Our customers are laboratories and humanoid builders who already own arms and want a hand that can use ordinary tools.
We need a tendon-driven dexterous robot hand on its own forearm, which bolts to the end of such an arm as one unit.

1. Volume is 200 a year. Aim for a build cost of 9,000 dollars or less.
2. It has five digits and the size of an adult's hand, with a palm no wider than 95 mm without the thumb. Fingers curl and spread, the thumb opposes them, the palm cups, and the wrist moves in two directions. At least 18 motions are driven independently.
3. All drives and electronics fit in the forearm, at most 105 mm across. From the arm's flange to the straight fingertips it measures at most 470 mm.
4. Mass is at most 2.8 kg.
5. The closed hand holds 28.7 kg (281 N) for a few seconds, shared by the four fingers at 30 mm from their knuckles.
6. The wrist carries 4 kg in the palm at any wrist angle, for as long as the task lasts.
7. The fingers go from fully open to fully closed within 0.5 s.
8. Fingers yield to sideways knocks and recover. The little finger's edge of the hand takes a knock of 50 N.
9. It mates with an ISO 9409-1-50-4-M6 flange, 63 mm across. The arm supplies 24 V, 120 W lasting and 8 A for seconds, a CAN bus and a stop line. After a stop the hand must still know its position.
10. It works in dry rooms at about 25 °C. The forearm stays below 60 °C.
11. It senses touch on the fingertips, finger segments and palm.
12. A failed drive can be changed without restringing the hand. No cords run outside, and the hand has a soft skin.

**Design reasoning**

## What the grasp asks of each joint

- Four fingers share 281 N, so each bears 70 N at 30 mm from its knuckle, or 2.1 N m.
- A load in the palm lies 51 mm beyond the wrist's centre and 17 mm in front of it, or 54 mm away. There 4 kg gives 39 N x 0.054 m = 2.1 N m in flexion and 2.0 sideways, plus the hand's own weight.
- The little finger's palm bone is 46 mm long and moves when the palm cups. At its root the finger's load is 70 N x 76 mm = 5.3 N m.

## Twenty motions, twenty-eight pulls

I drive 20 axes: three in each finger, five in the thumb, one palm fold and two in the wrist. The four fingertips follow their middle joints by a cord. A cord only pulls, so each chain needs at least one muscle more than it has driven axes. The wrist gets a fourth, so that two pull together on each of its axes: 4 x 4 + 6 + 2 + 4 = 28.

| Choice | Taken | Alternative | Why it loses |
|---|---|---|---|
| Muscle layout | two tiers of 14, centres on a 36.5 mm radius | one ring of 28 | at the same 16.2 mm pitch it is 160 mm across; 105 is allowed |
| Muscle | 6:1 gear and ball screw | winch with a 5 mm drum radius | 190 N x 5 mm / 14.8 mN m needs over 64:1, so more gear stages in each of 28 drives |
| Finger joints | balls and rollers in dry seats, tied by cords | pinned hinges | pin and lugs take a side knock rigidly, and a knuckle needs two crossed pins |
| Fingers' palm bones | cast steel | cast aluminium | 155 MPa in a full grasp is too near aluminium's yield |

The tied joints cost assembly time and have some side play. Beyond the wrist, only the palm fold turns on a pin.

## One muscle, repeated

The motor is 15 mm across and gives 6.2 mN m lasting, 14.8 for seconds. Through 6:1, a 2 mm lead and 68% efficiency it pulls 2π x 6 x 0.68 x 6.2 / 2 = 79 N lasting, and 190 N at peak. The four wrist muscles have a 1 mm lead, for 159 N lasting, and are held to 240 N.

The tendon pulls 9.8 mm beside the screw. A slider in the muscle's tube takes that moment, so nut and screw bear thrust only.

A finger's flexor needs 15.7 mm for the knuckle's 120° and 17.6 mm for the middle joint and tip together. That is 33.3 mm of the 38.25 mm stroke.

I take 33% off the digits' pull for friction in liners and guides. Torques are then:

| Axis | Needed, N m | Lasting / peak, N m |
|---|---|---|
| Finger knuckle, two side tendons | - | 0.48 / 1.14 |
| The same with the flexor | 2.1 | - / 2.10 |
| Finger spread; thumb knuckle sideways | not set | 0.32 / 0.76 |
| Finger middle joint | not set | 0.49 / 1.17 |
| Thumb base, swing and flexion | not set | 0.25 / 0.61 and 0.31 / 0.74 |
| Thumb knuckle; thumb end | not set | 0.48 / 1.14; 0.32 / 0.76 |
| Palm fold | 5.3 | 0.64 / 1.53, and a stop |
| Wrist flexion, worst end | 2.1 and the hand's weight | 3.1 / 4.7 |
| Wrist deviation, worst end | 2.0 and the hand's weight | 2.35 / 3.55 |

The fold's muscle cannot hold a full grasp. With the palm flat, a heel on the bone lands on a post of the carpus, which takes the load instead.

## Leading 24 tendons through a moving wrist

Tendons that run outside the wrist's centre would be pulled each time it bends. The wrist is therefore a cross with a 14 mm bore on four F624 bearings, and 24 liners of 1.6 mm pass through it in two rings. The four wrist cords run straight from the forearm's top plate to ears on the yoke.

## A palm that carries the handle

The carpus is one casting: a plate on the yoke, a beam for three palm bones, a wall behind the palm pad and the fold's cheeks. A separate plate carries the palm on to the knuckles and keeps a handle off the tendons.

A fixed palm bone sees 70 N at 47 mm from its 6 mm neck: 3,290 / 21.2 = 155 MPa. Its 17 mm peg is bonded and cross-pinned in the carpus.

## Making 200 a year

The cost aim and the volume rule out die-casting tools, and the bones' grooves and balls would take many milling set-ups. Investment casting suits both. The three fixed palm bones share one die; index and ring share their finger bones, and all four fingertip bones are alike.

| Pieces | Material | Process | What it asks |
|---|---|---|---|
| Base, forearm plates, collar | aluminium 6061-T6 | milled; collar turned first | work mostly from two faces |
| Wrist fork, cross and yoke; arm adapter; palm plate | aluminium 7075-T6 | milled | both bearing seats bored in one pass |
| Muscle tubes; sliders | aluminium 7075-T6 | bored tube, hard anodised; milled, nickel plated | 0.15 mm play before coating |
| Carpus, thumb and finger bones | aluminium A356 | investment cast, drilled | open grooves, few slides |
| Fingers' palm bones | steel 42CrMo4 | investment cast, drilled | ground pegs on the fixed three |
| Joint seats | acetal | turned, milled | pressed stems |
| Joint capsules; pads | silicone; EPDM | pressed | cores that strip out |
| Sleeves | phenolic laminate | sawn tube, milled | openings cut by indexing |
| Tie posts; window posts; wrist pins | aluminium 7075-T6; stainless 303; steel 42CrMo4 | turned | round bar |
| Window; light ring | acrylic | sawn tube; laser-cut | plain outlines |
| Back shell | PA12 | nylon powder printing | no tool |
| Glove | knit fabric | heat-set, sewn | 17 panels |
| Circuit boards | FR4 | etched, reflowed | flat outlines |

Motors, screws, bearings, the fan, connectors and touch films are bought.

## Heat, power and leads

Each motor loses 0.67² x 4 = 1.8 W at its lasting pull, so all 28 would give 50 W. The controller allows 25 W in total. A 30 mm fan draws air in under the sleeve's skirt and drives it out of vents near the top.

Four driver boards serve seven muscles each, and a controller lies behind the window. The stop line cuts the motors and leaves the encoders counting. Touch leads pass through the middle of the wrist, and cross each finger joint on its bending axis.

## Assembly, and changing one muscle

1. Build both tiers on their middle plates and plug in each muscle while the tier is open.
2. Close the lower tier, fit the controller and window, set the upper tier on and close it; then fit wrist, light ring, collar and carpus.
3. Link the bones outward from the palm, threading tendons and leads; fit the pads.
4. Set the tensioners, screw the collar down, pull on the glove, and slide on both sleeves over the base.

The forearm covers the flange's M6 screws, so an adapter is bolted to the arm first. The base slides over it and three cone-point screws lock it.

Each tendon ends in an M3 hollow screw that passes the 3.2 mm holes in the middle plates and the controller board. To change a muscle, the anchors are screwed out of their sliders with every knot still tied.

## Check against the brief

The model that follows lacks the brakes that I ask for below; it can't be released until they are in.

| Need | Verdict |
|---|---|
| 1. Cost | not costed; repeated muscles, shared dies and bought parts serve it. Quotes for the muscles must come first: at 9,000 / 28 = 321 dollars each they would take it all |
| 2. Palm, motions | met: 82 mm of 95, 20 driven for 18 asked; 191 mm from the wrist's centre to the fingertip is an adult's size |
| 3. Forearm, length | 95 mm, 422 mm without the brakes; to be checked with them |
| 4. Mass | the pieces add up to about 2.5 kg; under 2.8, to be weighed with the brakes |
| 5. 281 N grasp | to be tested: 4 x 2.10 / 0.030 = 280 N at peak, 1 N short, though friction helps a hold: even with none in the liners it is 280 / 0.67 = 418 N |
| 6. 4 kg at the wrist | to be tested at the extremes: an estimated 106 N a cord when straight, but 190 N with both axes at their ends, against 159 lasting, so there it lifts for seconds only. It can stay there, since a muscle at rest needn't overcome its own friction: 159 / 0.68 = 234 N lasting |
| 7. Closing | met by calculation: 15,900 rpm / 60 / 6 x 2 mm = 88 mm/s, so 33.3 mm takes 0.38 s of the 0.5, before acceleration, which adds under 0.01 s for a 7.4 x 19 mm rotor at peak torque |
| 8. Knocks | to be tested |
| 9. Flange, supply, stop | flange met: four M6 on a 50 mm circle, 31.5 mm spigot. The stop and the estimated 7.7 A in the hardest grasp are to be tested. At rest motors and fused logic draw up to 25 + 12 = 37 W of the 120 lasting, besides the controller and lamps; the draw in motion is to be worked out |
| 10. Temperature | estimated 50 °C with the motors' 25 W alone. The logic can add 0.5 A x 24 V = 12 W, which would make 62 °C, but the controller lowers the motors' allowance when a thermistor among them passes 55 °C; to be tested |
| 11. Touch | met: 14 films on the digits, two on the palm |
| 12. Service, skin | met: 3 mm anchors pass 3.2 mm holes; forearm and glove enclose all cords, and the glove lies on rubber pads |

Weak spots:

- There is no brake, so the hand goes slack without power; the arm must set its load down first, but at a sudden stop or a blown fuse it can't, and the load falls. The motors that close the fingers and thumb, and the wrist's four, need brakes that grip when the current goes and a way to free caught fingers without power, still to be sized within the 48 mm, about 0.3 kg and 8 - 7.7 = 0.3 A that are left and the 25 W of heat.
- Only about half the muscles can hold their lasting pull at once.
- In the 281 N hold, the wrist, at its cords' mean lever, resists a handle up to 240 x 32 / 281 = 27 mm in front of its centre. Beyond that it swings until the load hangs below it. With the forearm level its range ends first; the buyer has yet to say whether the hold is needed there, which would take a stronger wrist.
- A finger spreads fully only if its neighbour moves too.
- Joint angles come from the motors, so tendon stretch goes unseen.
- The carpus is thick where beam and fold meet. The first castings are to be sectioned or X-rayed there.

design.py (build123d, millimetres) builds the pieces and their assembly, and ends with product, the parts list, where each made piece names the folder of its shop programs. Its other words: bodies: what moves as one, the first standing still; joins: how the copies of a body hold; joints: a tree, each at 0 in the pose drawn; stops: copies that meet at the end of a range; couples: gears, screws, belts and cables; cables: drawn only; order: each copy with the way it comes from, and how far; show: about six seconds of the product at work; stands: false if it is held, hung or bolted down; mounted: what a wall, door or bench holds; slings: cloth or cord fast to two bodies; bends: pressed aside as the other moves; yearly: how many are made in a year; spec: the ratings, loads, sizes and flows of such a product; drives: what moves each axis; tools: tool points with their payload; tolerances: datums, sizes and fits that matter, by piece. Part 1 of 5:

FILE: design.py
"""Tendon-driven dexterous hand: a skeleton with pinless fingers under a knitted glove, on a forearm with 28 electric muscles."""

import math
from bisect import bisect
from collections import defaultdict, namedtuple
from functools import cache
from itertools import accumulate, groupby, pairwise

from build123d import *


# ---------------------------------------------------------------- Forearm, outside
SLEEVE_D, SLEEVE_WALL = 95, 1.2
SLEEVE_BOTTOM_Z, SLEEVE_TOP_Z = 13, 198
MID_Z = 107  # the two tiers mirror each other about this height; the sizes named _H count from it
BAYS = 7
TAB_H, TAB_HOLE_H, TAB_HOLE_D, SLEEVE_SCREW_SUNK = 7, 10, 2.1, 0.2
OPENING_H, OPENING_WIDTH, OPENING_LEAN, OPENING_R = 16, 22, 15, 4.5
VENTS, VENT_H, VENT_WIDTH, VENT_HEIGHT, VENT_LEAN, VENT_R = 20, 80, 8, 13, 33, 2.4
WINDOW_D, WINDOW_WALL, WINDOW_H, WINDOW_PLAY, WINDOW_HOLE_D = 92, 1.5, 12.5, 0.3, 2.5
LIGHT_D, LIGHT_BORE, LIGHT_HEIGHT = 94, 75, 4.5
COLLAR_TOP_D, COLLAR_HEIGHT, COLLAR_BORE, COLLAR_LIP = 73, 13, 72, 4.5
COLLAR_OVAL, COLLAR_OVAL_R = (61.2, 48.2), 23.3
COLLAR_SCREW_R, COLLAR_SEAT, COLLAR_HOLE_D = 40.5, 3, 4
RECESS_X, RECESS_Y, RECESS_WIDTH, RECESS_FLOOR, RECESS_R = 30.5, 27, 6, 2.5, 1.5
BASE_WIDTH, BASE_FLAT, BASE_LOBE, BASE_SHOULDER, BASE_NOTCH_R = 77, 32, 44, 32, 6
SIDE_ANGLES, SIDE_HOLE_Z, SIDE_HOLE_X, SIDE_HOLE_D, SIDE_HOLE_DEPTH = (0, 180, 270), 6.5, 9, 3.5, 5.5  # those in the left and right lobe
# The base slides over an adapter that is bolted to the arm, and a dowel clocks it. Three cone-point set screws stand a little above their seats, and so wedge the base down
# on the adapter's rim: 2 N m on each gives over 4 kN, and the joint opens at 57 N m, four times what hand and payload ask. The two at the rear
ADAPTER_D, ADAPTER_Z, ADAPTER_PLAY, ADAPTER_NOTCH, ADAPTER_DOWEL_X = 63, (2.5, 11.5), 0.1, (22.6, 16.5), 28.5
LOCK_ANGLES, LOCK_THREAD, LOCK_LENGTH, LOCK_TIP_D, LOCK_SEAT_D, LOCK_LIFT = (30, 150, 270), 5, 8, 1.2, 5.6, 0.25
# The adapter's underside is the tool's half of ISO 9409-1-50-4-M6: a spigot, a dowel hole and seats for four M6 cap screws
FLANGE_CIRCLE, FLANGE_SCREW_SEAT, PILOT_D, PILOT_PLAY, FLANGE_DOWEL_D = 50, (10.5, 6.2), 31.5, 0.02, 6
# Two M8 sockets of different coding in the rear lobe, which is cut back so that the sleeves slide off over them, with a pocket behind them
SOCKET_X, SOCKET_Z, SOCKET_THREAD, SOCKET_PITCH, SOCKET_HOLE_D, SOCKET_BARREL, SOCKET_BACK, SOCKET_NUT = 7, 7.5, 8, 1, 8.1, 11.5, 7, (10, 2.5)
REAR_Y, POCKET_WIDTH, POCKET_Y, POCKET_R = 36, 32, (-21, 33), 3.2
# The air comes in under the sleeve's skirt, by a channel from each notch of the base, and falls through two chambers into the adapter's plenum. A fan drives it up through
# both tiers and between the motors, and out of the vents: 0.65 l/s against 18 Pa. With 25 W the frame then stands at about 50 C in a room of 25
CHANNEL_WIDTH, CHANNEL_R, CHAMBER_R, CHAMBER_Y, PLENUM_R, PLENUM_X = 16, (26, 50), 29, 13, 26, 20
FAN_WIDTH, FAN_HEIGHT, FAN_FLANGE, FAN_CORNER_R, FAN_BORE, FAN_HUB_D, FAN_BLADES, FAN_HOLE_XY = 30, 7, 3, 3, 28, 14, 7, 12
FAN_Y, FAN_SUNK, FAN_PLAY = -5, 1.7, 0.4
# The inlet's fuse, a low-profile mini blade of ISO 8820, hangs in the pocket, and is pulled with the hand off the arm
FUSE, FUSE_SUNK, FUSE_Y, FUSE_HOLDER, FUSE_EAR, FUSE_SCREW_Y = (3.8, 10.9, 8.7), 5, 22, (7, 13, 6), (4.8, 2.5), 13

# ---------------------------------------------------------------- Frame
PLATE_D, MIDDLE_PLATE, END_PLATE = 92.4, 5, 4.5
POST_D, POST_R, TIE_LENGTH, POST_THREAD, STUD_LENGTH, POST_TAP_DEPTH = 5, 41.8, 68, 3, 10, 7
STUD_RELIEF, TOMMY_D, TOMMY_HOLES = (2.3, 1.5), 2, ((0, 12), (90, 17))  # angle and height; crossed, since the bar has only a quarter turn of room between two muscles
LUG_WIDTH, LUG_HEIGHT, LUG_R = 5, 5, (41, 44.3)
MIDDLE_SEAT, END_SEAT, SEAT_PLAY, EYE_POCKET_WIDTH = 2, 3, 0.1, 5
TENDON_HOLE_D, TENDON_HOLE_INSET = 3.2, 0.2  # a tendon's anchor passes them, and so does the long screwdriver that turns it from below
CARD_X, CARD_WIDTH, CARD_GROOVE, CARD_GROOVE_DEPTH, BOARD_THICKNESS = 3.2, 46, (1.8, 47.2), 1.5, 1.6
HATCH_X, HATCH, HATCH_R = 14.5, (13, 22), 4
SPACER_XY, SPACER_LENGTH = 15.5, 12
BASE_SCREW_AT = (21, 6.5)  # from below, so that the base comes off and the lower tier can be opened
# Two ISO 2338 dowels locate the base on the bottom plate, the fork on the top plate and the carpus on the yoke
DOWEL, SMALL_DOWEL, DOWEL_GRIP, DOWEL_PLAY = (3, 8), (2.5, 6), 0.01, 0.02
BASE_DOWEL_X, FORK_DOWEL_X, YOKE_DOWEL_Y = 23, 15.5, 16.3
# The carpus is reamed in a jig, so its dowel holes have more play and a wider zone of position than the yoke's; both dowels go in at once
CARPUS_DOWEL_PLAY, CARPUS_DOWEL_ZONE, YOKE_DOWEL_ZONE = 0.05, 0.04, 0.02
INLET_HOLE_AT, INLET_HOLE = (11.3, 15), (7, 12)  # the inlet leads' plugs pass through it
SIGNAL_HOLE_AT, LEAD_HOLE_D, GROMMET_BORE, GROMMET_LIP = (10, 15), 6, 4.2, 1
CONTROLLER_D, CONTROLLER_HOLE_D = 78, 2.7
LAMP_BORE, LAMP_THICKNESS, LAMP_R, LAMP_PLUG_R = 62, 1, 35.8, 34.4
CLEARANCE_HOLE = {2: 2.4, 2.5: 2.9, 3: 3.4, 4: 4.5, 6: 6.6}
PITCH = {2: 0.4, 2.5: 0.45, 3: 0.5, 4: 0.7, 5: 0.8}
COUNTERSINK = 2.24  # of the thread's diameter, ISO 10642
EDGE = 0.3
# Where the plugs stand on the boards
MOTOR_PLUGS = [(x, y) for y in (23.4, 7.8, -7.8, -23.4) for x in (-19.3, 19.3)][:7]
CARD_BUS_PLUG = (18.8, -23.6)
BUS_PLUG, POWER_PLUG, DATA_PLUG = (HATCH_X, 7.2), (HATCH_X, 0), (-HATCH_X, 0)
TOUCH_PLUGS = [(-8, -15), (0, -15), (8, -15), (8, 15), (0, 15), (-8, 15)]
LAMP_PLUG, FAN_PLUG, PLUG_HEIGHT, SMALL_PLUG_HEIGHT = (0, -21.5), (-2, 21), 6, 4

# ---------------------------------------------------------------- Muscle, measured from its motor's face
MUSCLES, MUSCLE_R, MOTOR_FACE_H = 28, 36.5, 41
TUBE_D, TUBE_BORE, TUBE_SLOT, TUBE_STEP, TUBE_END_PLAY = 15, 12.5, 3.1, (5, 1.2), 0.1
TUBE_BAND_D, TUBE_BAND_WIDTH, TUBE_BAND_BELOW = 14.6, 1.5, 5  # a turned band under the tube's end, behind the vents
# The gear motor from its face: a nose with the thrust bearing, one planetary stage, the motor and its encoder, whose lead passes the middle plate in the motor's shadow
NOSE_LENGTH, GEAR_LENGTH, MOTOR_LENGTH, ENCODER_LENGTH = 5, 6, 26.5, 2
MOTOR_D, ENCODER_D, NOSE_PLAY, MOTOR_CAP, MOTOR_SEAM = 15, 10, 0.04, 3, (0.4, 0.3)
MOTOR_FLANGE_D, MOTOR_FLANGE_OFFSET = 13, 2.2  # a crescent on the case, which clocks the muscle in the middle plate and bears its thrust there
SCREW_D, SCREW_LEAD, WRIST_SCREW_LEAD, NUT_D, NUT_FLATS, NUT_LENGTH, NUT_EDGE = 5, 2, 1, 10, 9, 7.5, 0.5
SCREW_PILOT, SCREW_STUD, SCREW_SOCKET, PILOT_SEAT_PLAY = (3.5, 2), (3, 4.5), (2, 2), 0.02  # the screw's ends: it is screwed into the hollow output shaft, and bonded there
SLIDER_PLAY, SLIDER_FLOOR, SLIDER_GRIP, SLIDER_HOLE_D, KEY_RELIEF_D, KEY_RELIEF_AT = 0.15, 1.5, 0.03, 5.8, 1.6, (6.35, 2.25)
ROCKER_WIDTH, ROCKER_HEIGHT, NUT_PLAY, SLIDER_CORNER_R = 1.2, 0.25, 0.2, 1.1
EYE_X, EYE_D = 9.8, 4.6
ANCHOR_THREAD, ANCHOR_LENGTH, ANCHOR_BORE, ANCHOR_CUP, ANCHOR_SLOT = 3, 5, 1.1, (1.8, 3.5), (0.5, 1)
TENSIONER_THREAD, TENSIONER_LENGTH, TENSIONER_HEAD = 3, 5, (3.5, 3)  # a slotted key of 6 mm goes over its head, between its neighbours
EYELET_D, EYELET_PLAY, EYELET_BORE, EYELET_HEAD, EYELET_FLARE_R = 3, 0.05, 1.4, (4.5, 3), 5
# The motor has nine slots, six poles and a stack of 7.4 x 19 with 17 mm2 of copper; 9.3 mN m/A and 4 ohm. It gives 6.2 mN m for good (0.67 A, 1.8 W of heat, 3.8 kPa of shear in its
# air gap) and 14.8 for seconds (1.6 A, 10 W). A finger's flexor at full speed turns it at 15,900 rpm, and the wrist at 20,100, on 22 V
MOTOR_TORQUES, MOTOR_PEAK_AMPS, GEAR_RATIO = (6.2, 14.8), 1.6, 6
MUSCLE_EFFICIENCY = 0.68  # planetary stage 0.9, ball screw 0.9, and 0.84 for the greased slider, which bears the tendon's moment
LINER_EFFICIENCY = 0.67  # a friction of 0.05 in PTFE, over some 270 degrees of liner, 140 of bent joints and 50 in the bones' bridges
WRIST_PULL_PEAK = 240  # the wrist's finer screws pull twice as hard as the others; their drivers hold them to this
TENDON_D, WRIST_CORD_D, LINER_D, LINER_HOLE_D = 0.8, 1, 1.6, 1.7
SENSOR_LEAD_D, FAN_LEAD_D, POWER_CORE_D, MOTOR_LEAD_D, BUS_LEAD_D, DATA_LEAD_D = 0.8, 1, 1.8, 1.8, 2.6, 2.5
FERRULE_D, FERRULE_LENGTH, FERRULE_BORE, FERRULE_END, FERRULE_PLAY, FERRULE_SUNK = 2, 3, 1.2, 0.4, 0.05, 2
# The outlet in the top plate, and so the muscle, of each tendon; odd ones stand in the upper tier
TENDONS = {
    "Wrist": {"radial flexor": 3, "ulnar flexor": 10, "ulnar extensor": 17, "radial extensor": 24},
    "Thumb": {"adductor": 25, "ulnar": 26, "extensor": 27, "flexor": 0, "abductor": 1, "radial": 2},
    "Index": {"radial": 4, "flexor": 5, "ulnar": 22, "extensor": 23},
    "Middle": {"radial": 6, "flexor": 7, "ulnar": 20, "extensor": 21},
    "Ring": {"radial": 8, "flexor": 9, "ulnar": 18, "extensor": 19},
    "Little": {"radial": 11, "flexor": 12, "ulnar": 15, "extensor": 16},
    "Fold": {"flexor": 13, "extensor": 14},
}

# ---------------------------------------------------------------- Wrist
WRIST_Z = 234
CROSS_WIDTH, CROSS_FACE, CROSS_HEIGHT, CROSS_BORE = 25, 5.5, 8, 14
PIN_SEAT, PIN_PLAY, PIN_EDGE, PIN_THREAD, PIN_THREAD_LENGTH, PIN_RELIEF, PIN_HEAD, PIN_SLOT = 1.5, 0.02, 0.2, 3, 4, 0.8, (6.6, 1.8), (0.8, 1)
BEARING_BORE, BEARING_D, BEARING_WIDTH, INNER_RING_D, FLANGE_D, FLANGE_WIDTH = 4, 13, 5, 6.9, 15, 1  # F624
WRIST_SEAT_D = BEARING_D - 0.01
ARM_INSIDE, ARM_SEAT, ARM_STEP, ARM_ROOT_R = 12.7, 16.5, 11, 3.2
FORK_WIDTH, FORK_OUTSIDE, FORK_FOOT, FORK_SCREW_AT, FORK_WINDOW_D, FORK_WINDOW_Z = 16, 20, 4, (6.5, 5), 11, 15
YOKE_WIDTH, YOKE_OUTSIDE, YOKE_REACH, YOKE_BRIDGE, YOKE_NOSE_R, YOKE_SCREW_AT, YOKE_TAP_DEPTH = 20, 19, 17, 3, 8, (6, 15.7), 5.5
# Each wrist cord is spliced round the bar under an eye. The ears stand clear of the arms, at heights that centre each cord's lever in the wrist's range
EAR_X, EAR_REACH, EAR_HEIGHT, EAR_R, EAR_BAR, EAR_EYE_D, EAR_EYE_FLARE, EAR_ARCH_R = 12, 15, 5, 2.5, 2, 2.4, 3.4, 9
EAR_BARS = {(1, 1): 3, (1, -1): 6, (-1, 1): 6.5, (-1, -1): 9.5}  # by the side in x and y: the bar's height over the wrist's centre
WRIST_FLEXION, WRIST_DEVIATION, WRIST_SPEED = (-55, 45), (-30, 10), 200
# The wrist's cords run straight from their eyelets to the ears: their mean levers on flexion and deviation, and the least at the end of either range
WRIST_LEVERS, WRIST_LEAST_LEVERS = (16, 12.5), (9.8, 7.4)
BUNDLE_R = (5.8, 4.1, 1.6)  # in the cross: two rings of liners round the sensor leads
# Under the cross the liners are laced into a flat band of two rows, which lies in the gap that the yoke's two noses leave in their swing
THROAT_WIDTH, THROAT_Y, THROAT_Z = 20, 1.5, 218.5
CORNER_WAY = (11.5, 10.3, 11)  # each of the palm fold's liners is tied into such a corner of the yoke, which the fork never enters

# ---------------------------------------------------------------- Skeleton
# knuckle centre, spread, flexion of the three joints as posed, lengths of the three bones
FINGERS = {
    "Index": ((22.5, -4, 326), -2, (4, 8, 5), (45, 26, 21)),
    "Middle": ((1, -6, 327), -5, (19, 25, 16), (48, 29, 21)),
    "Ring": ((-21, -4, 323), -3, (22, 25, 16), (45, 26, 21)),
    "Little": ((-38.5, -3, 312), -4, (22, 25, 16), (33, 22, 21)),
}
# spread and flexion of each palm bone, and its length
METACARPALS = {"Index": (10, 5, 40), "Middle": (1, 2, 40), "Ring": (-9, 5, 40), "Little": (-14, 0, 46)}
# The palm fold is a pinned hinge: the little finger's palm bone turns on a bush, between two cheeks of the carpus. Its flexor pulls a horn, and its extensor a heel,
# which lands on a post when the palm is flat. There the post, not the muscle, backs up a full grasp: 5.3 N m, or 620 N on the heel
FOLD_BEND, FOLD_LEVERS = 8, {"flexor": 12, "extensor": -7.3}
FOLD_PIN, FOLD_BUSH_D, FOLD_BUSH_PLAY, FOLD_WIDTH, FOLD_HUB_R, FOLD_HUB_FLAT, FOLD_PLAY, FOLD_GAP, FOLD_CHEEKS = (4, 14), 5.5, 0.03, 6, 5, 4.5, 0.3, 0.5, (-7, 9)
HORN_Y, HORN_Z, HEEL_Y, HEEL_Z, FOLD_ROOT_Z, FOLD_DISC = 14, (2, 5), -9.5, (-2, 2.5), 10, 2
THUMB_AT, THUMB_LEAN, THUMB_SWING, THUMB_NECK_LEAN = (25, 8.5, 270), 31, 16, 19
THUMB_FLEXION, THUMB_LENGTHS = (18, 25), (38, 29, 26)
# radius and half width of the head, radius of the neck, radius of the cartilage, its back from the joint's centre,
# end of the ridge that the capsule snaps over, end of the capsule's cuff, the flexor's lever
JointSize = namedtuple("JointSize", "head half neck cup back ridge cuff lever")
BALL = JointSize(6, 6, 3, 4.2, 7, 9.5, 11.5, 7.5)
ROLLER = JointSize(4.4, 3.5, 2.3, 2.7, 5.4, 7.4, 9, 6)
SMALL_ROLLER = JointSize(3.6, 2.8, 2, 2.4, 4.6, 6.2, 7.5, 5)
SIDE_LEVER, SPREAD_LEVER, LINK_LEVER = 4.5, 6, 2.8
# From the straight hand, in degrees, and degrees a second
KNUCKLE_RANGE, MIDDLE_RANGE, END_RANGE, SPREAD_RANGE, TWIST_RANGE, FOLD_RANGE = (-30, 90), (0, 110), (0, 70), (-25, 25), (-5, 5), (0, 40)
THUMB_SWING_RANGE, THUMB_BASE_RANGE, THUMB_KNUCKLE_RANGE, THUMB_SIDE_RANGE, THUMB_END_RANGE = (0, 80), (-60, 60), (-40, 40), (-15, 15), (-20, 90)
KNUCKLE_SPEED, MIDDLE_SPEED, FOLD_SPEED = 450, 550, 300
JOINT_PLAY, HEAD_EDGE, RIDGE, CAPSULE_WALL, CAPSULE_PLAY, CAPSULE_FOLD = 0.05, 1, (0.4, 0.8), 0.5, 0.1, 0.7
STEM_D, STEM_LENGTH, STEM_GRIP = 2.2, 2, 0.06
LIGAMENT_HOLE_D, TUNNEL_D, PALM_LEAD_HOLE_D = 1.4, 1.3, 1.8
# Ligaments and bands pass through each head, and through a hole in each side of its capsule. For a roller and for a ball: the head's hole, its countersink, the capsule's hole
HEAD_HOLES = ((2.1, 2.9, 3.5), (3, 4.2, 5))
PALM_BAND_TURNS = (2, 3)  # on a roller and on a ball: the hardest grasp asks 230 and 490 N of them, or 58 and 82 N of each leg
CROWN_GROOVE = 0.8  # over the back and crown of a knuckle's ball: the extensor's guide lies half sunk in it
# The link cord lies on a drum beside a finger's middle joint: the width of its inner lip, its groove and its outer lip, the lips' height, and the hole in which the cord is knotted
DRUM, DRUM_LIP, LINK_HOLE, LINK_HOLE_R, LINK_HOLE_ANGLE = (0.6, 0.9, 0.8), 0.8, (1, 2), 2.95, 170
BACK_WINDOW_WIDTH, BACK_WINDOW_SHARE, GUIDE_SHARE = 2.2, 0.7, 0.8  # the lengths of a capsule's window and of a tendon's guide, over the head's diameter
# The two loops that hold a bone on a ball are hitched through the four corners of a plate on that bone
LOOP_AT, LOOP_HOLE_D, LOOP_RIM, SIDE_TUNNEL_X = (4.1, 3.7), 1.8, 1.8, 3.9
# The sheath on each finger bone, which guides the tendons: width, back, front, corner radius
SHEATH, TIP_SHEATH = (6.4, -5.4, 5.6, 2.4), (5.6, -3.2, 4.6, 2.2)
# Flexor and extensor lie in a groove on its palm side and on its back, and pass a drilled bridge at each end. Where they slide, a liner is bonded through both bridges
TUNNELS, TIP_TUNNEL, BRIDGE, GROOVE_WIDTH, GROOVE_DEPTH = {"flexor": 3.6, "extensor": -3.4}, 3, 2.5, 2.2, 3.3
# The link cord, in a liner, and the sensors' lead lie in a groove on each side: their y at the near and the far end
LEAD_GROOVE_DEPTH, LINK_ACROSS, THUMB_ACROSS, LEAD_WAY = 1, (2.5, -1.2), (1.2, -1.2), (1.4, 1.4)
KNOT_AT, KNOT_NOTCH, TIP_FLESH, THUMB_TIP_FLESH = (-0.5, 1.8), 2.4, 5.5, 8.5
GUIDE_D, GUIDE_BACK, GUIDE_LENGTH, GUIDE_BEFORE, GUIDE_ROOT_R = 14.6, -6.8, 4, 13, 0.8
GUIDE_HOLES = {"flexor": (0, 5.2), "extensor": (0, -4.9), "radial": (4.9, 1.7), "ulnar": (-4.9, 1.7), "lead": (-5, -1.3)}
# The liners' seats lean outward, so that their drill passes the bone's shoulder or its near collar; the little finger's flexor also leans aside, past the fold's horn
SEAT_SLANT, LITTLE_SEAT_SLANT, HORN_SEAT_SKEW = 5, 16, -45
THUMB_LOOP_AT = (3.3, 4)
# The fingers' palm bones are of steel. A fixed one tapers without a step into a ground peg, which is bonded in the carpus and cross-pinned: a finger's 70 N bend it with 145 MPa, and pry with 17
PEG_D, PEG_LENGTH, PEG_PLAY, PEG_PIN, PEG_PIN_DEPTH, PEG_PIN_BACK, PEG_PIN_PLAY = 7, 17, 0.04, (2, 12), 11, 6.5, 0.05
STUD_FLANGE, STUD_PEG_D, STUD_PEG_LENGTH, STUD_PEG_PLAY = (1.2, 1), 7, 6, 0.3  # how far the flange stands out from the neck, and its thickness
STUD_FLAT, STUD_FLAT_PLAY, STUD_FLAT_ANGLE = 0.5, 0.1, 310  # a flat on the flange clocks the thumb's stud; it lies where the seat is sunk deepest
CARPUS_PLATE, CARPUS_OUTLINE = 4, ((-40, 19), (-40, -12.5), (-12, -19), (9, -19), (21, -15), (31, -6), (31, 19))  # the glove bounds it on the little finger's side
BEAM_X, BEAM_Y, BEAM_NOTCH_D, TUNNEL_Z = (21.6, 7.5, -7.5, -21), (-14.8, -2.3), 6, (261, 269)
BEAM_CORNERS, BEAM_LEAN, BEAM_LEAN_Z = (4, 2.5), 4, 272  # its end is cut back for the shell and for the thumb's tendons, and its back leans in with the shell
WALL_X, WALL_Y, WALL_TOP_Z, WALL_TOP, WALL_ROOT_R = (-20, 10), (7.2, 12), 305, 4, 1.2
RIB_WIDTH, RIB_Z = 2.5, (264, 280)  # two ribs tie the wall to the beam: their heights at each
WALL_RELIEF = (7.2, 272, 282)  # the wall narrows to this x between these heights, so that the thumb can come across
# A plate carries the palm on from the wall up to the knuckles, and lies with a rib on the collars of the three fixed palm bones. Between the fingers it rises in two mounds,
# which keep a handle off the tendons. Its notches, and those of its pad, leave room for the closed fingers: half their width, and their floor under the knuckle
PALM_PLATE, PALM_PLATE_X, PALM_PLATE_Z, PALM_PLATE_R, PALM_PLATE_NOTCH, PALM_SCREW_X, PALM_SCREW_Z = 3, 25, (294, 328), 2.1, (7.5, 7.5), (-14.5, 1.5), 299.5
PALM_RIB_Z, PALM_RIB_PLAY, PALM_FOOT_WIDTH = (307, 314.5), 0.1, 8
UPPER_PAD_NOTCH, UPPER_PAD_FLESH, UPPER_FILM, UPPER_LEAD_AT = (8.5, 10.5), (6, 2), (44, 6), (-9, 310)
# Where the tendons of the thumb and of the palm fold pass through the carpus; their liners end under it
CARPUS_HOLES = {"Thumb flexor": (13.5, 3), "Thumb adductor": (15.5, -0.5), "Thumb ulnar": (21.5, -2.5), "Thumb extensor": (28, 2), "Thumb abductor": (15.5, 9.5), "Thumb radial": (21, 13.5),
                "Fold flexor": (-26, 8.8), "Fold extensor": (-26.3, -10.3)}
SHELL_WALL, SHELL_X, SHELL_Y, SHELL_Z, SHELL_SCREW_X, SHELL_SCREW_Z = 1.2, (-19, 27), -7, (260.5, 306), (0, 13), 265
SHELL_BOSS_D, SHELL_SEAT, SHELL_TAP_DEPTH = 8.5, 2.2, 4.6
FILM, FILM_EDGE, PALM_FILM = 0.25, 1.2, (24, 32)
FILM_SIZES = {"Proximal touch film": (SHEATH, 18), "Middle touch film": (SHEATH, 9), "Short touch film": (SHEATH, 5), "Tip touch film": (TIP_SHEATH, 7.5)}
PALM_PAD_Z, HEEL_PAD_SPAN, HEEL_PAD_X, HEEL_PAD_Y, THENAR_D, THENAR_OFFSET, THENAR_SPAN = 263, (13, 36), -33, -9.5, 27, 3, (13, 35)
PROXIMAL_PAD_START, THUMB_PAD_START, PAD_LAP, PAD_FLESH, THUMB_FLESH, PAD_BEVEL = 17, 16.4, 1.2, 6, 3, (10, 35)
PAD_STEP = (3.3, 3.4)  # behind this y, and so far along the sheath, a pad leaves the knots bare

# ---------------------------------------------------------------- Glove
KNIT = 0.6
WRIST_SEAM_Z, KNUCKLE_SEAM_Z, HEEL_SEAM_X = 256, 292, -32
# digit: the left and right seam of its root panel, the height up to which it flows into its neighbours, the heights of its cross seams
PANELS = {"Little": (-60, HEEL_SEAM_X, 336, (335, 347)), "Ring": (HEEL_SEAM_X, -11.5, 354, (349, 370)), "Middle": (-11.5, 10.5, 355, (353, 381)),
          "Index": (10.5, 38, 355, (353, 384)), "Thumb": (38, 70, 330, (316,))}
# z, x0, x1, y0, y1, fullness
PALM_ROWS = [
    (204, -30.5, 30.5, -24, 24, 2.3), (216, -30.5, 30.5, -24, 24, 2.3), (230, -29.5, 30.5, -22.5, 22.5, 2.3), (240, -30.5, 31, -22, 22, 2.3), (252, -33, 31.5, -21, 22, 2.4),
    (262, -37.5, 32.5, -20, 22, 2.5), (274, -42, 33.5, -19, 20.5, 2.6), (286, -45, 34.5, -18, 18.5, 2.7), (296, -46.5, 35, -17, 17, 2.7), (310, -46.5, 35.5, -15.5, 15, 2.8),
    (324, -46.5, 35, -14, 13.5, 2.8), (340, -44, 32, -6.5, 13, 2.8), (360, -42, 29, 0, 13, 2.8)]
THUMB_ROWS = [
    (220, 4, 20, -4, 12, 2), (236, 4, 25, -7, 15, 2), (248, 4, 33, -9, 19, 2), (256, 6, 40, -9, 23, 2), (266, 9, 45.5, -8, 27, 2), (278, 15, 50, -5, 30, 2), (290, 23, 54, -1, 31.5, 2),
    (300, 30, 55.5, 4, 31, 2.1), (312, 37, 56.5, 10, 32, 2.1), (320, 40, 57.5, 14.5, 34, 2.2), (327, 41, 58, 18, 35.5, 2.2), (332, 39.5, 57, 19.5, 36.5, 2.2),
    (338, 39, 54, 21, 38, 2.2), (346, 40, 52, 23, 38.5, 2.2), (354, 41, 51, 25, 39, 2.2)]
THUMB_WEB = ((35, 12, 295), (13, 16, 25))  # centre and half axes of the ellipsoid that fills the fork of the thumb
# distance from the knuckle along the bones, left, right, back, front, fullness
FINGER_ROWS = {
    "Index": [(-30, -13, 12.5, -11, 16, 2.2), (-12, -12.5, 13.5, -11, 15, 2.2), (0, -11.5, 13, -12, 13, 2.1), (20, -9.5, 9.5, -9, 10.5, 2.1), (34, -9, 8.5, -8, 9.5, 2.2),
              (45, -8.5, 8, -8.5, 9, 2.2), (60, -7.5, 7, -7.5, 8.5, 2.2), (71, -7.5, 7.5, -7.5, 8, 2.2), (91, -5.5, 6, -5.5, 7.5, 2.2)],
    "Middle": [(-31, -13, 13, -11, 17, 2.2), (-12, -12.5, 12.5, -12, 16, 2.2), (0, -11.5, 11.5, -14, 13.5, 2.1), (20, -9.5, 9.5, -9, 10.5, 2.1), (34, -9, 8, -8, 9.5, 2.2),
               (48, -8.5, 7.5, -8.5, 9, 2.2), (64, -8.5, 7, -7.5, 8.5, 2.2), (77, -7, 8, -7.5, 8, 2.2), (98, -5.5, 7.5, -5.5, 7.5, 2.2)],
    "Ring": [(-28, -12, 13, -11, 16, 2.2), (-12, -11, 12.5, -11, 15, 2.2), (0, -10, 11, -11.5, 13, 2.1), (20, -8.5, 9.5, -8.5, 10, 2.1), (34, -8.5, 8.5, -8, 9.5, 2.2),
             (45, -9, 7, -8.5, 9, 2.2), (60, -8, 7.5, -7.5, 8.5, 2.2), (71, -7, 7, -7.5, 8, 2.2), (91, -5, 6.5, -5.5, 7.5, 2.2)],
    "Little": [(-18, -8, 9, -10, 13, 2.2), (0, -8, 8, -10.5, 12, 2.1), (14, -8, 7, -8.5, 9.5, 2.1), (26, -7.5, 7, -7.5, 8.5, 2.2), (33, -7.5, 7.5, -8.5, 8.5, 2.2),
               (44, -7, 7, -7, 8, 2.2), (55, -6.5, 6.5, -7, 7.5, 2.2), (74, -6.5, 6.5, -5, 7, 2.2)],
}
# x, and the height above which the fingers are free of the palm there
WEB_ROWS = [(-48, 340), (-32, 344), (-12, 352), (10, 355), (36, 350)]
WEB_FADE = 40
# z, and how sharply thumb and palm meet there
THENAR_ROWS = [(236, 9), (256, 8), (280, 7), (300, 6), (316, 6), (326, 10), (340, 24)]
TIP_ROUND, SELVEDGE = 9, 0.25

# ---------------------------------------------------------------- Sizes that follow
TIE_H = WINDOW_H + MIDDLE_PLATE
END_PLATE_H = TIE_H + TIE_LENGTH
TOP_Z = MID_Z + END_PLATE_H + END_PLATE
BASE_HEIGHT = MID_Z - END_PLATE_H - END_PLATE
UPPER_SLEEVE_H = SLEEVE_TOP_Z - MID_Z - 0.1
COLLAR_Z = SLEEVE_TOP_Z + LIGHT_HEIGHT
CUFF_Z = COLLAR_Z + COLLAR_HEIGHT - COLLAR_LIP
CONTROLLER_Z = MID_Z - WINDOW_H + SPACER_LENGTH
CARD_LENGTH = TIE_LENGTH + 2 * CARD_GROOVE_DEPTH - 0.3
MOTOR_REAR = -NOSE_LENGTH - GEAR_LENGTH - MOTOR_LENGTH - ENCODER_LENGTH
TRAVEL_END = END_PLATE_H + END_SEAT - MOTOR_FACE_H
TUBE_END = TRAVEL_END - TUBE_END_PLAY
NUT_SEAT = SLIDER_FLOOR + ROCKER_HEIGHT
SLIDER_LENGTH = NUT_SEAT + NUT_LENGTH
EYE_LENGTH = SLIDER_LENGTH - END_SEAT - (TENSIONER_LENGTH - END_PLATE)
ANCHOR_Z = EYE_LENGTH - ANCHOR_LENGTH
STROKE = TRAVEL_END - SLIDER_LENGTH  # from the motor's face to the floor of the end plate's seat
PULL_RATED, PULL_PEAK = (math.tau * GEAR_RATIO * MUSCLE_EFFICIENCY * torque / SCREW_LEAD for torque in MOTOR_TORQUES)
YOKE_TOP = YOKE_REACH + YOKE_BRIDGE
CARPUS_Z = WRIST_Z + YOKE_TOP
DOWEL_OUT, SMALL_DOWEL_OUT = DOWEL[1] - END_PLATE, SMALL_DOWEL[1] / 2
CHANNEL_DEPTH = BASE_HEIGHT - SLEEVE_BOTTOM_Z
LOCK_SEAT_Z = SIDE_HOLE_Z - LOCK_LIFT
PALM_PLATE_Y = WALL_Y[1] - WALL_TOP - PALM_PLATE, WALL_Y[1] - WALL_TOP
THUMB_ANCHORS = {"abductor": THUMB_LOOP_AT, "adductor": (-THUMB_LOOP_AT[0], THUMB_LOOP_AT[1])}
POST_ANGLES = [360 / BAYS * k for k in range(BAYS)]
TAB_ANGLES = [angle + 180 / BAYS for angle in POST_ANGLES]
VENT_ANGLES = [360 / VENTS * k for k in range(VENTS)]
OUTLET_PITCH = 360 / MUSCLES
OUTLET_ANGLES = [OUTLET_PITCH * (k + 0.5) for k in range(MUSCLES)]
WRIST_OUTLETS = [OUTLET_ANGLES[k] for k in TENDONS["Wrist"].values()]
LINER_OUTLETS = [angle for angle in OUTLET_ANGLES if angle not in WRIST_OUTLETS]
TUBE_ANGLES = [OUTLET_PITCH * k for k in range(1, MUSCLES, 2)]
# Each muscle is swung about its own axis, so that the tendons of both tiers rise evenly spaced on one circle
SWING = math.degrees(math.asin(MUSCLE_R * math.sin(math.radians(OUTLET_PITCH / 2)) / EYE_X)) - OUTLET_PITCH / 2
OUTLET_R = EYE_X * math.sin(math.radians(SWING)) / math.sin(math.radians(OUTLET_PITCH / 2))
TENDON_HOLES = [(OUTLET_R - TENDON_HOLE_INSET, angle) for angle in OUTLET_ANGLES]
UP = (Align.CENTER, Align.CENTER, Align.MIN)
DOWN = (Align.CENTER, Align.CENTER, Align.MAX)


def polar(r, angle):
    return r * math.cos(math.radians(angle)), r * math.sin(math.radians(angle))


def corners(x, y):
    return [(sx * x, sy * y) for sx in (-1, 1) for sy in (-1, 1)]


def point(frame, x=0, y=0, z=0):
    return (frame * Pos(x, y, z)).position


def heading(frame, x=0, y=0, z=0):
    return point(frame, x, y, z) - frame.position


def radial(angle, r, z):
    """A plane that looks outward from the forearm's axis, with x to the right and y up."""
    return Plane((*polar(r, angle), z), x_dir=(*polar(1, angle + 90), 0), z_dir=(*polar(1, angle), 0))


def turned(*profile):
    """The solid that a profile of (radius, z) corners sweeps about z."""
    with BuildPart() as part:
        with BuildSketch(Plane.XZ):
            Polygon(*profile, align=None)
        revolve(axis=Axis.Z)
    return part.part


def ring(bore, d, bottom, top):
    return turned((bore / 2, bottom), (d / 2, bottom), (d / 2, top), (bore / 2, top))


def tapped(d, depth):
    """A blind tapped hole down from z = 0, drilled two pitches deeper than its thread."""
    core, drilled = (d - PITCH[d]) / 2, depth + 2 * PITCH[d]
    return turned((0, 0), (0, -drilled), (core, -drilled), (core, -depth), (d / 2, -depth), (d / 2, 0))


def room(x=(-200, 200), y=(-200, 200), z=(-200, 600)):
    return Solid.make_box(x[1] - x[0], y[1] - y[0], z[1] - z[0], Plane((x[0], y[0], z[0])))


# ================================================================ The hand's outer shape
def row_at(rows, at):
    """The sizes at a place between the rows, on smooth curves that never overshoot them."""
    at = min(max(at, rows[0][0]), rows[-1][0])
    k = max(i for i in range(len(rows) - 1) if rows[i][0] <= at)
    rate = lambda i, c: (rows[i + 1][c] - rows[i][c]) / (rows[i + 1][0] - rows[i][0])

    def slope(i, c):
        before, after = rate(max(i - 1, 0), c), rate(min(i, len(rows) - 2), c)
        return 2 * before * after / (before + after) if before * after > 0 else 0

    step = rows[k + 1][0] - rows[k][0]
    t = (at - rows[k][0]) / step
    return [(1 + 2 * t) * (1 - t) ** 2 * rows[k][c] + t * t * (3 - 2 * t) * rows[k + 1][c] + step * t * (1 - t) * ((1 - t) * slope(k, c) - t * slope(k + 1, c)) for c in range(1, len(rows[0]))]


def steps(first, last, pitch):
    count = max(round((last - first) / pitch), 1)
    return [first + (last - first) * k / count for k in range(count + 1)]


def oval(row, x, y):
    """0 in the middle of a row's oval, 1 on its outline."""
    x0, x1, y0, y1, n = row
    return (abs((2 * x - x0 - x1) / (x1 - x0)) ** n + abs((2 * y - y0 - y1) / (y1 - y0)) ** n + 1e-9) ** (1 / n)


def blend(values, sharp):
    """Ovals joined with a fillet between them."""
    return sum(v ** -sharp for v in values) ** (-1 / sharp)


@cache
def bone_frames(finger):
    """A frame at each joint of a finger: z along the bone, y toward the palm side."""
    knuckle, spread, flexion, lengths = FINGERS[finger]
    frame, frames = Pos(knuckle) * Rot(Y=spread), []
    for angle, length in zip(flexion, lengths):
        frames.append(frame := frame * Rot(X=-angle))
        frame = frame * Pos(Z=length)
    return frames


def spine(finger, s):
    """The point of a finger's middle line at s from the knuckle, eased round the joints."""
    def on_bones(s):
        if s < 0:
            return Vector(FINGERS[finger][0]) + Vector(0, 0, s)
        for k, length in enumerate(FINGERS[finger][3]):
            if s <= length or k == 2:
                return (bone_frames(finger)[k] * Pos(Z=s)).position
            s -= length
    return sum((on_bones(s + d) for d in range(-4, 5)), Vector()) / 9


def finger_row(finger, s, upright):
    """A finger's oval at s, and its plane: level where upright is 1, square to the bones where it is 0."""
    way = (spine(finger, s + 3) - spine(finger, s - 3)).normalized()
    normal = (way * (1 - upright) + Vector(0, 0, upright)).normalized()
    left, right, back, front, n = row_at(FINGER_ROWS[finger], s)
    slant = way.dot(normal)
    return Plane(spine(finger, s), x_dir=Vector(1, 0, 0) - normal * normal.X, z_dir=normal), (left, right, back / slant, front / slant, n)


def reach_at(finger, z):
    """How far from the knuckle the finger passes the height z."""
    s = z - FINGERS[finger][0][2]
    for _ in range(4):
        s += z - spine(finger, s).Z
    return s


@cache
def level_ovals(z):
    ovals = {"Palm": row_at(PALM_ROWS, z), "Thumb": row_at(THUMB_ROWS, z)}
    for finger in FINGERS:
        plane, (x0, x1, y0, y1, n) = finger_row(finger, reach_at(finger, z), 1)
        ovals[finger] = (x0 + plane.origin.X, x1 + plane.origin.X, y0 + plane.origin.Y, y1 + plane.origin.Y, n)
    return ovals


def hand_section(z):
    """The hand's section at z, 1 on its outline: the palm's oval turns into the fingers' four, and the thumb's is filleted on."""
    ovals, (sharp,) = level_ovals(z), row_at(THENAR_ROWS, z)

    def section(x, y):
        value = oval(ovals["Palm"], x, y)
        if z > KNUCKLE_SEAM_Z:
            t = min(max(1 - (row_at(WEB_ROWS, x)[0] - z) / WEB_FADE, 0), 1)
            value += t * t * (3 - 2 * t) * (blend([oval(ovals[f], x, y) for f in FINGERS], 16) - value)
        web = math.hypot(*((v - middle) / half for v, middle, half in zip((x, y, z), *THUMB_WEB)), 1e-3)
        return blend([value, oval(ovals["Thumb"], x, y), web], sharp)
    return section


def panel_section(z, left, right, spare):
    """The hand's section between two seams, rounded off within spare beyond them."""
    whole = hand_section(z)

    def section(x, y):
        beyond = x - min(max(x, left), right)
        return whole(x - beyond + math.tanh(4 * beyond / spare) * spare / 4, y) + (beyond / spare) ** 2
    return section


def outline(section, row, count, plane):
    """Points round the outline of a section: count holds the number for front and back and that for each side, which meet on rays from the middle of the oval row that lies in it, steeper than its diagonals."""
    def settle(p):
        for _ in range(3):
            value = section(p.real, p.imag)
            rise = complex(section(p.real + 1e-3, p.imag) - value, section(p.real, p.imag + 1e-3) - value) / 1e-3
            p -= rise * (value - 1) / abs(rise) ** 2
        return p, rise / abs(rise)

    middle, half_x, half_y = complex(row[0] + row[1], row[2] + row[3]) / 2, (row[1] - row[0]) / 2, (row[3] - row[2]) / 2
    stride, corners, points = (half_x + half_y) / 30, [], []
    for across, along in ((0.4, 1), (-0.4, 1), (-0.4, -1), (0.4, -1)):
        p = middle
        while section(p.real, p.imag) < 1:
            p += complex(across * half_x, along * half_y) / 100
        corners.append(settle(p))
    for (p, out), (last, _), number in zip(corners, corners[1:] + corners, count * 2):
        path = [p]
        while abs(path[-1] - last) > 1.2 * stride:
            p, out = settle(p + 1j * out * stride)
            path.append(p)
        path.append(last)
        run = [0, *accumulate(abs(b - a) for a, b in zip(path, path[1:]))]
        for s in (run[-1] * k / number for k in range(number)):
            i = bisect(run, s) - 1
            points.append(settle(path[i] + (path[i + 1] - path[i]) * (s - run[i]) / (run[i + 1] - run[i]))[0])
    return [plane.from_local_coords((p.real, p.imag)) for p in points]


def dome(plane_and_row, end, count):
    """The outlines that round off a digit's tip."""
    rings = []
    for angle in (0, 15, 30, 45, 60, 72, 82):
        plane, (x0, x1, y0, y1, n) = plane_and_row(end - TIP_ROUND * (1 - math.sin(math.radians(angle))))
        x, y, f = (x0 + x1) / 2, (y0 + y1) / 2, math.cos(math.radians(angle)) ** 0.85
        row = (x + (x0 - x) * f, x + (x1 - x) * f, y + (y0 - y) * f, y + (y1 - y) * f, n)
        rings.append(outline(lambda x, y: oval(row, x, y), row, count, plane))
    return rings

@cache
def skin_rings(part):
    """The glove's outlines, from below: round the wrist and palm, or round one digit from the knuckle seam to its tip."""
    if part == "Palm":
        return [outline(hand_section(z), level_ovals(z)["Palm"], (6, 18), Plane.XY.offset(z)) for z in steps(CUFF_Z - 3, SHELL_Z[1] + 2, 4)]
    left, right, free, _ = PANELS[part]
    rings, count = [], (8, 18) if part == "Thumb" else (4, 20)
    for z in steps(KNUCKLE_SEAM_Z - 3, free, 2):
        rings.append(outline(panel_section(z, left, right, SELVEDGE * (free + 10 - z)), level_ovals(z)[part], count, Plane.XY.offset(z)))
    rings[1:-1] = [[(a + b * 2 + c) / 4 for a, b, c in zip(*rings[j - 1:j + 2])] for j in range(1, len(rings) - 1)]
    if part == "Thumb":
        first, end, place = free, THUMB_ROWS[-1][0], lambda z: (Plane.XY.offset(z), row_at(THUMB_ROWS, z))
    else:
        first, end = reach_at(part, free), FINGER_ROWS[part][-1][0]
        place = lambda s: finger_row(part, s, max(1 - (s - first) / 14, 0))
    for s in steps(first, end - TIP_ROUND, 3)[1:-1]:
        plane, row = place(s)
        rings.append(outline(lambda x, y: oval(row, x, y), row, count, plane))
    return rings + dome(place, end, count)


@cache
def skin(part, under=0):
    """The solid inside the glove's outer face, or inside the face that lies so far under it."""
    rings, wires = skin_rings(part), []
    for j, ring in enumerate(rings):
        below, above = rings[max(j - 1, 0)], rings[min(j + 1, len(rings) - 1)]
        inward = [(above[k] - below[k]).cross(ring[(k + 1) % len(ring)] - ring[k - 1]).normalized() for k in range(len(ring))]
        if j in (0, len(rings) - 1):
            axis = (ring[len(ring) // 4] - ring[0]).cross(ring[len(ring) // 2] - ring[0]).normalized()
            lift = sum(n.dot(axis) for n in inward) / len(ring)
            inward = [n + axis * (lift - n.dot(axis)) for n in inward]
        wires.append(Wire([Edge.make_spline([p + n * under for p, n in zip(ring, inward)], periodic=True, parameters=list(range(len(ring) + 1)))]))
    return Solid.make_loft(wires)


# ================================================================ Glove
def make_glove_panel(part, x=(-200, 200), z=(0, 600)):
    """The knit between two cross seams and two side seams."""
    with BuildPart() as panel:
        add(skin(part))
        add(room(x=x, z=z), mode=Mode.INTERSECT)
        add(skin(part, KNIT), mode=Mode.SUBTRACT)
    return panel.part


def glove_panels():
    """name: the part of the skin, and the panel's limits across and in height."""
    wide = (-200, 200)
    panels = {"Glove cuff": ("Palm", wide, (CUFF_Z, WRIST_SEAM_Z)),
              "Glove palm": ("Palm", (HEEL_SEAM_X, 200), (WRIST_SEAM_Z, KNUCKLE_SEAM_Z)),
              "Glove heel": ("Palm", (-200, HEEL_SEAM_X), (WRIST_SEAM_Z, KNUCKLE_SEAM_Z))}
    for digit, (left, right, _, seams) in PANELS.items():
        heights = (KNUCKLE_SEAM_Z, *seams, 600)
        for k, name in enumerate(("root", "middle", "tip") if digit in FINGERS else ("root", "tip")):
            panels[f"Glove {digit.lower()} {name}"] = (digit, (left, right) if k == 0 or digit == "Thumb" else wide, heights[k:k + 2])
    return panels


GLOVE = glove_panels()


# ================================================================ Bones and joints; z runs along a bone from its joint's centre, y toward the palm side
def knuckle_neck(finger):
    spread, flexion, _ = METACARPALS[finger]
    return Pos(FINGERS[finger][0]) * Rot(Y=spread) * Rot(X=-flexion)


FOLD_FRAME = knuckle_neck("Little") * Pos(Z=-METACARPALS["Little"][2])
FOLD_NECK = FOLD_FRAME * Rot(X=FOLD_BEND)
THUMB_NECK = Pos(THUMB_AT) * Rot(Y=THUMB_NECK_LEAN) * Rot(X=-THUMB_SWING) * Rot(Z=90)
THUMB_FRAMES = [Pos(THUMB_AT) * Rot(Y=THUMB_LEAN) * Rot(X=-THUMB_SWING) * Rot(Z=90)]
for angle, length in zip(THUMB_FLEXION, THUMB_LENGTHS):
    THUMB_FRAMES.append(THUMB_FRAMES[-1] * Pos(Z=length) * Rot(X=-angle))


def joint_frame(link):
    """At a joint's centre: x along the hole through its head, z halving the angle between its two bones, y toward the palm side.
    The hole lies on the axis about which the joint bends; at the thumb's base it lies square to the middle of the swing."""
    oblique = sum(THUMB_SWING_RANGE) / 2 - THUMB_SWING if link.joint == "thumb base" else 0
    x, z = heading(link.frame * Rot(Y=oblique), x=1), heading(link.frame, z=1) + heading(link.neck, z=1)
    return Plane(link.frame.position, x_dir=x, z_dir=z - x * z.dot(x)).location


def back_lever(size, joint=""):
    """An extensor's guide lies on the head itself, and at a knuckle in the head's groove."""
    return size.head + LINER_D / 2 - CROWN_GROOVE * joint.endswith("knuckle")


def has_drum(link):
    return link.joint.endswith("middle joint")


def head_reach(link, side):
    """How far the head that a link runs on reaches to one side."""
    return link.near.half + sum(DRUM) * (side > 0 and has_drum(link))


def round_drum(r, angle):
    """y and z on a drum, at an angle that runs from the palm side round the bone's neck to the back."""
    return polar(r, -angle)


def drilled(mouth, outward, d, depth, flare=0):
    """A hole that is drilled into a casting: a frame on its mouth that looks outward, its diameter, its depth and the diameter of its countersink."""
    return Plane(mouth, z_dir=outward).location, d, depth, flare


def moved(place, holes):
    return [(place * frame, *sizes) for frame, *sizes in holes]


def head_holes(link):
    """The hole through the head that a link runs on, drilled from both sides, and the link cord's, which comes out in its drum; from the head's centre."""
    frame, (d, flare, _) = link.neck.inverse() * joint_frame(link), HEAD_HOLES[link.near is BALL]
    holes = [drilled(point(frame, side * head_reach(link, side)), heading(frame, side), d, head_reach(link, side) + EDGE, flare) for side in (-1, 1)]
    if has_drum(link):
        holes.append(drilled((-link.near.half, *round_drum(LINK_HOLE_R, LINK_HOLE_ANGLE)), (-1, 0, 0), LINK_HOLE[0], 2 * link.near.half + DRUM[0] + 0.1, LINK_HOLE[1]))
    return holes


def loop_holes(xy, z, wall):
    return [drilled((x, y, z), (0, 0, -1), LOOP_HOLE_D, wall + 0.1) for x, y in corners(*xy)]


def ferrule_socket(seat):
    """seat: a frame on the socket's floor that looks out of it."""
    depth = FERRULE_SUNK + 0.4
    return drilled(point(seat, z=depth), heading(seat, z=1), FERRULE_D + FERRULE_PLAY, depth)


def guide_hole(middle, joint_z, lever, wall, d=TUNNEL_D):
    """A tendon's hole through a bridge or a collar, aimed at the place where the tendon crosses the next joint."""
    outward = (Vector(middle[:2]).normalized() * lever + Vector(0, 0, joint_z) - middle).normalized()
    depth = wall + 1.2
    return drilled(outward * depth / 2 + middle, outward, d, depth)


def stem_hole(size):
    return drilled((0, 0, size.back), (0, 0, -1), STEM_D, STEM_LENGTH + 0.3)


def with_holes(casting, holes):
    with BuildPart() as part:
        add(casting)
        for frame, d, depth, flare in holes:
            with Locations(frame):
                if flare:
                    add(turned((0, -depth), (d / 2, -depth), (d / 2, (d - flare) / 2), (flare / 2 + EDGE, EDGE), (0, EDGE)), mode=Mode.SUBTRACT)
                else:
                    Cylinder(d / 2, depth, align=DOWN, mode=Mode.SUBTRACT)
    return part.part


@cache
def head(size, neck_length=0, grooved=False):
    """A bone's far end: a ball, or a roller with flat cheeks, and its neck with the capsule's ridge. A knuckle's groove runs out beyond the crown."""
    with BuildPart() as part:
        if size is BALL:
            Sphere(size.head)
        else:
            Cylinder(size.head, 2 * size.half, rotation=(0, 90, 0))
            fillet(part.edges().filter_by(GeomType.CIRCLE), HEAD_EDGE)
        if grooved:
            floor = size.head - CROWN_GROOVE
            with BuildSketch(Plane.YZ):
                Rectangle(3 * size.head, 3 * size.head)
                Circle(floor, mode=Mode.SUBTRACT)
                with Locations((0, floor)):
                    Rectangle(3 * size.head, 3 * size.head, align=(Align.MIN, Align.MAX), mode=Mode.SUBTRACT)
            extrude(amount=LINER_HOLE_D / 2, both=True, mode=Mode.SUBTRACT)
        Cylinder(size.neck, neck_length or size.cuff + 0.2, align=DOWN)
        add(ring(0, 2 * (size.neck + RIDGE[0]), -size.ridge, RIDGE[1] - size.ridge))
    return part.part


def drum():
    """On the thumb's side of a roller."""
    floor, (inner, outer, end) = LINK_LEVER - TENDON_D / 2, accumulate(DRUM)
    lip = floor + DRUM_LIP
    return Pos(X=ROLLER.half) * Rot(Y=90) * turned((0, 0), (lip, 0), (lip, inner), (floor, inner), (floor, outer), (lip, outer), (lip, end), (0, end))


@cache
def foot(size):
    """A bone's near end: a flared seat for the cartilage, which the capsule snaps over, and its neck."""
    return turned((0, size.back), (size.cup, size.back), (size.cup, size.back + 0.6), (size.neck + RIDGE[0], size.ridge - 0.4), (size.neck + RIDGE[0], size.ridge),
                  (size.neck, size.ridge), (size.neck, size.cuff + 0.2), (0, size.cuff + 0.2))


def sheath_outline(sheath, grow=0):
    width, back, front, radius = sheath
    with BuildSketch() as outline:
        with Locations((0, (back + front) / 2)):
            RectangleRounded(width + 2 * grow, front - back + 2 * grow, radius + grow)
    return outline.sketch


def sheath_span(link):
    return link.near.cuff + 0.2, link.length - (link.far.cuff + 0.2 if link.far else TIP_FLESH if link.near is SMALL_ROLLER else THUMB_TIP_FLESH)


def groove_span(link):
    start, end = sheath_span(link)
    return start + BRIDGE * (link.near is BALL), end


def side_ways(link):
    """The lead runs along every bone. The link cord, and the thumb's radial tendon, cross from the palm side to the back on the last bone but one."""
    across = {1: THUMB_ACROSS} if link.digit == "Thumb" else {} if link.near is BALL else {1: LINK_ACROSS}
    return across | {-1: LEAD_WAY}


def side_groove_size(side):
    """Width and depth, for a liner or for the lead."""
    return (LINER_HOLE_D, LINER_D) if side > 0 else (TUNNEL_D, LEAD_GROOVE_DEPTH)


def side_groove(link, side, reach=0):
    (start, end), (near, far), (width, depth) = groove_span(link), side_ways(link)[side], side_groove_size(side)
    half = width / 2 * math.hypot(1, (far - near) / (end - start))
    with BuildPart() as groove:
        with BuildSketch(Plane.YZ.offset(side * (SHEATH[0] / 2 - depth))):
            Polygon((near - half, start), (near + half, start), (far + half, end), (far - half, end), align=None)
        extrude(amount=side * (reach or depth))
    return groove.part


def next_link(link):
    return next(child for child in LINKS.values() if child.parent == link.body)


def is_lined(link, tendon):
    """The flexor slides through every bone but the last. The extensor is knotted on the last but one."""
    return link.far is not None and (tendon == "flexor" or next_link(link).far is not None)


def bridge_holes(link, tendon):
    start, end = sheath_span(link)
    bridges = ((start + BRIDGE / 2, 0, link.near), (end - BRIDGE / 2, link.length, link.far))
    return [guide_hole((0, TUNNELS[tendon], z), joint_z, size.lever, BRIDGE, LINER_HOLE_D if is_lined(link, tendon) else TUNNEL_D) for z, joint_z, size in bridges]


def side_tunnel(link, side):
    return guide_hole((side * SIDE_TUNNEL_X, side_ways(link)[side][0], sheath_span(link)[0] + BRIDGE / 2), 0, BALL.lever, BRIDGE, side_groove_size(side)[0])


def phalanx_casting(link):
    """A finger bone between two joints, or from the last joint to the tip."""
    start, end = sheath_span(link)
    with BuildPart() as bone:
        extrude(Pos(Z=start) * sheath_outline(SHEATH if link.far else TIP_SHEATH), amount=end - start)
        add(foot(link.near))
        if link.near is BALL:  # the plate for the loops
            extrude(Pos(Z=start) * sheath_outline((2 * (LOOP_AT[0] + LOOP_RIM), *SHEATH[1:3], LOOP_RIM)), amount=BRIDGE)
        if link.far:
            add(Pos(Z=link.length) * head(link.far))
            add([side_groove(link, side) for side in side_ways(link)], mode=Mode.SUBTRACT)
            if has_drum(next_link(link)):
                add(Pos(Z=link.length) * drum())
        else:  # room for the flexor's knot
            with Locations((0, TIP_TUNNEL - KNOT_NOTCH / 2, end)):
                Box(KNOT_NOTCH, 2 * KNOT_NOTCH, KNOT_NOTCH, align=(Align.CENTER, Align.MIN, Align.MAX), mode=Mode.SUBTRACT)
        if link.far and end - start > 2 * BRIDGE + GROOVE_WIDTH:
            with BuildSketch(Plane.XZ.offset(-SHEATH[1] - GROOVE_DEPTH), Plane.XZ.offset(-SHEATH[2])):
                with Locations((0, (start + end) / 2)):
                    SlotOverall(end - start - 2 * BRIDGE, GROOVE_WIDTH, rotation=90)
            extrude(amount=GROOVE_DEPTH, mode=Mode.SUBTRACT)
    return bone.part


def phalanx_holes(link):
    """A bone on a roller has a cross hole, where its ligament and the link cord are knotted. A bone on a ball has its loops' plate, which also takes the side tendons,
    and a tunnel into each side groove."""
    start, end = sheath_span(link)
    if link.near is BALL:
        holes = loop_holes(LOOP_AT, start, BRIDGE)
        holes += [side_tunnel(link, side) for side in side_ways(link)]
    else:
        width = (SHEATH if link.far else TIP_SHEATH)[0]
        holes = [drilled((width / 2, KNOT_AT[0], start + KNOT_AT[1]), (1, 0, 0), LIGAMENT_HOLE_D, width)]
    if link.far is None:
        return holes + [drilled((0, TIP_TUNNEL, end), (0, 0, 1), TUNNEL_D, end - start)]
    holes += [hole for tendon in TUNNELS for hole in bridge_holes(link, tendon)]
    return holes + moved(Pos(Z=link.length), head_holes(next_link(link)))


@cache
def collar(length=GUIDE_LENGTH):
    """On a palm bone: the liners are seated in its underside, and their tendons run on."""
    with BuildPart() as part:
        with BuildSketch():
            Circle(GUIDE_D / 2)
            split(bisect_by=Plane.XZ.offset(-GUIDE_BACK), keep=Keep.BOTTOM)
        extrude(amount=length)
    return part.part


def metacarpal_casting(length, root, neck_start):
    """A palm bone: the solids of its root, and on them a neck with the collar and the knuckle's ball."""
    collar_z = length - GUIDE_BEFORE - GUIDE_LENGTH
    with BuildPart() as bone:
        add([*root, Pos(Z=length) * head(BALL, length - neck_start, grooved=True), Pos(Z=collar_z) * collar()])
        roots = bone.edges().filter_by(GeomType.CIRCLE).filter_by_position(Axis.Z, collar_z - 0.01, collar_z + GUIDE_LENGTH + 0.01)
        fillet([edge for edge in roots if edge.radius < GUIDE_D / 4], GUIDE_ROOT_R)
    return bone.part


def tongue_outline():
    """The fold's hub, with the horn in front and the heel behind, whose underside lies level when the palm is flat."""
    heel = [tuple(Vector(y, HEEL_Z[0]).rotate(Axis.Z, -FOLD_BEND))[:2] for y in (HEEL_Y, 0)]
    with BuildSketch() as outline:
        Circle(FOLD_HUB_R)
        Polygon(*heel, (FOLD_HUB_FLAT, HEEL_Z[0]), (HORN_Y, HORN_Z[0]), (HORN_Y, HORN_Z[1]), (FOLD_HUB_R, HORN_Z[1]), (BALL.neck + EDGE, FOLD_ROOT_Z), (-BALL.neck - EDGE, FOLD_ROOT_Z),
                (-FOLD_HUB_R, HEEL_Z[1]), (heel[0][0], HEEL_Z[1]), align=None)
        split(bisect_by=Plane.XZ.offset(FOLD_HUB_FLAT), keep=Keep.BOTTOM)
    return Plane.YZ * outline.sketch
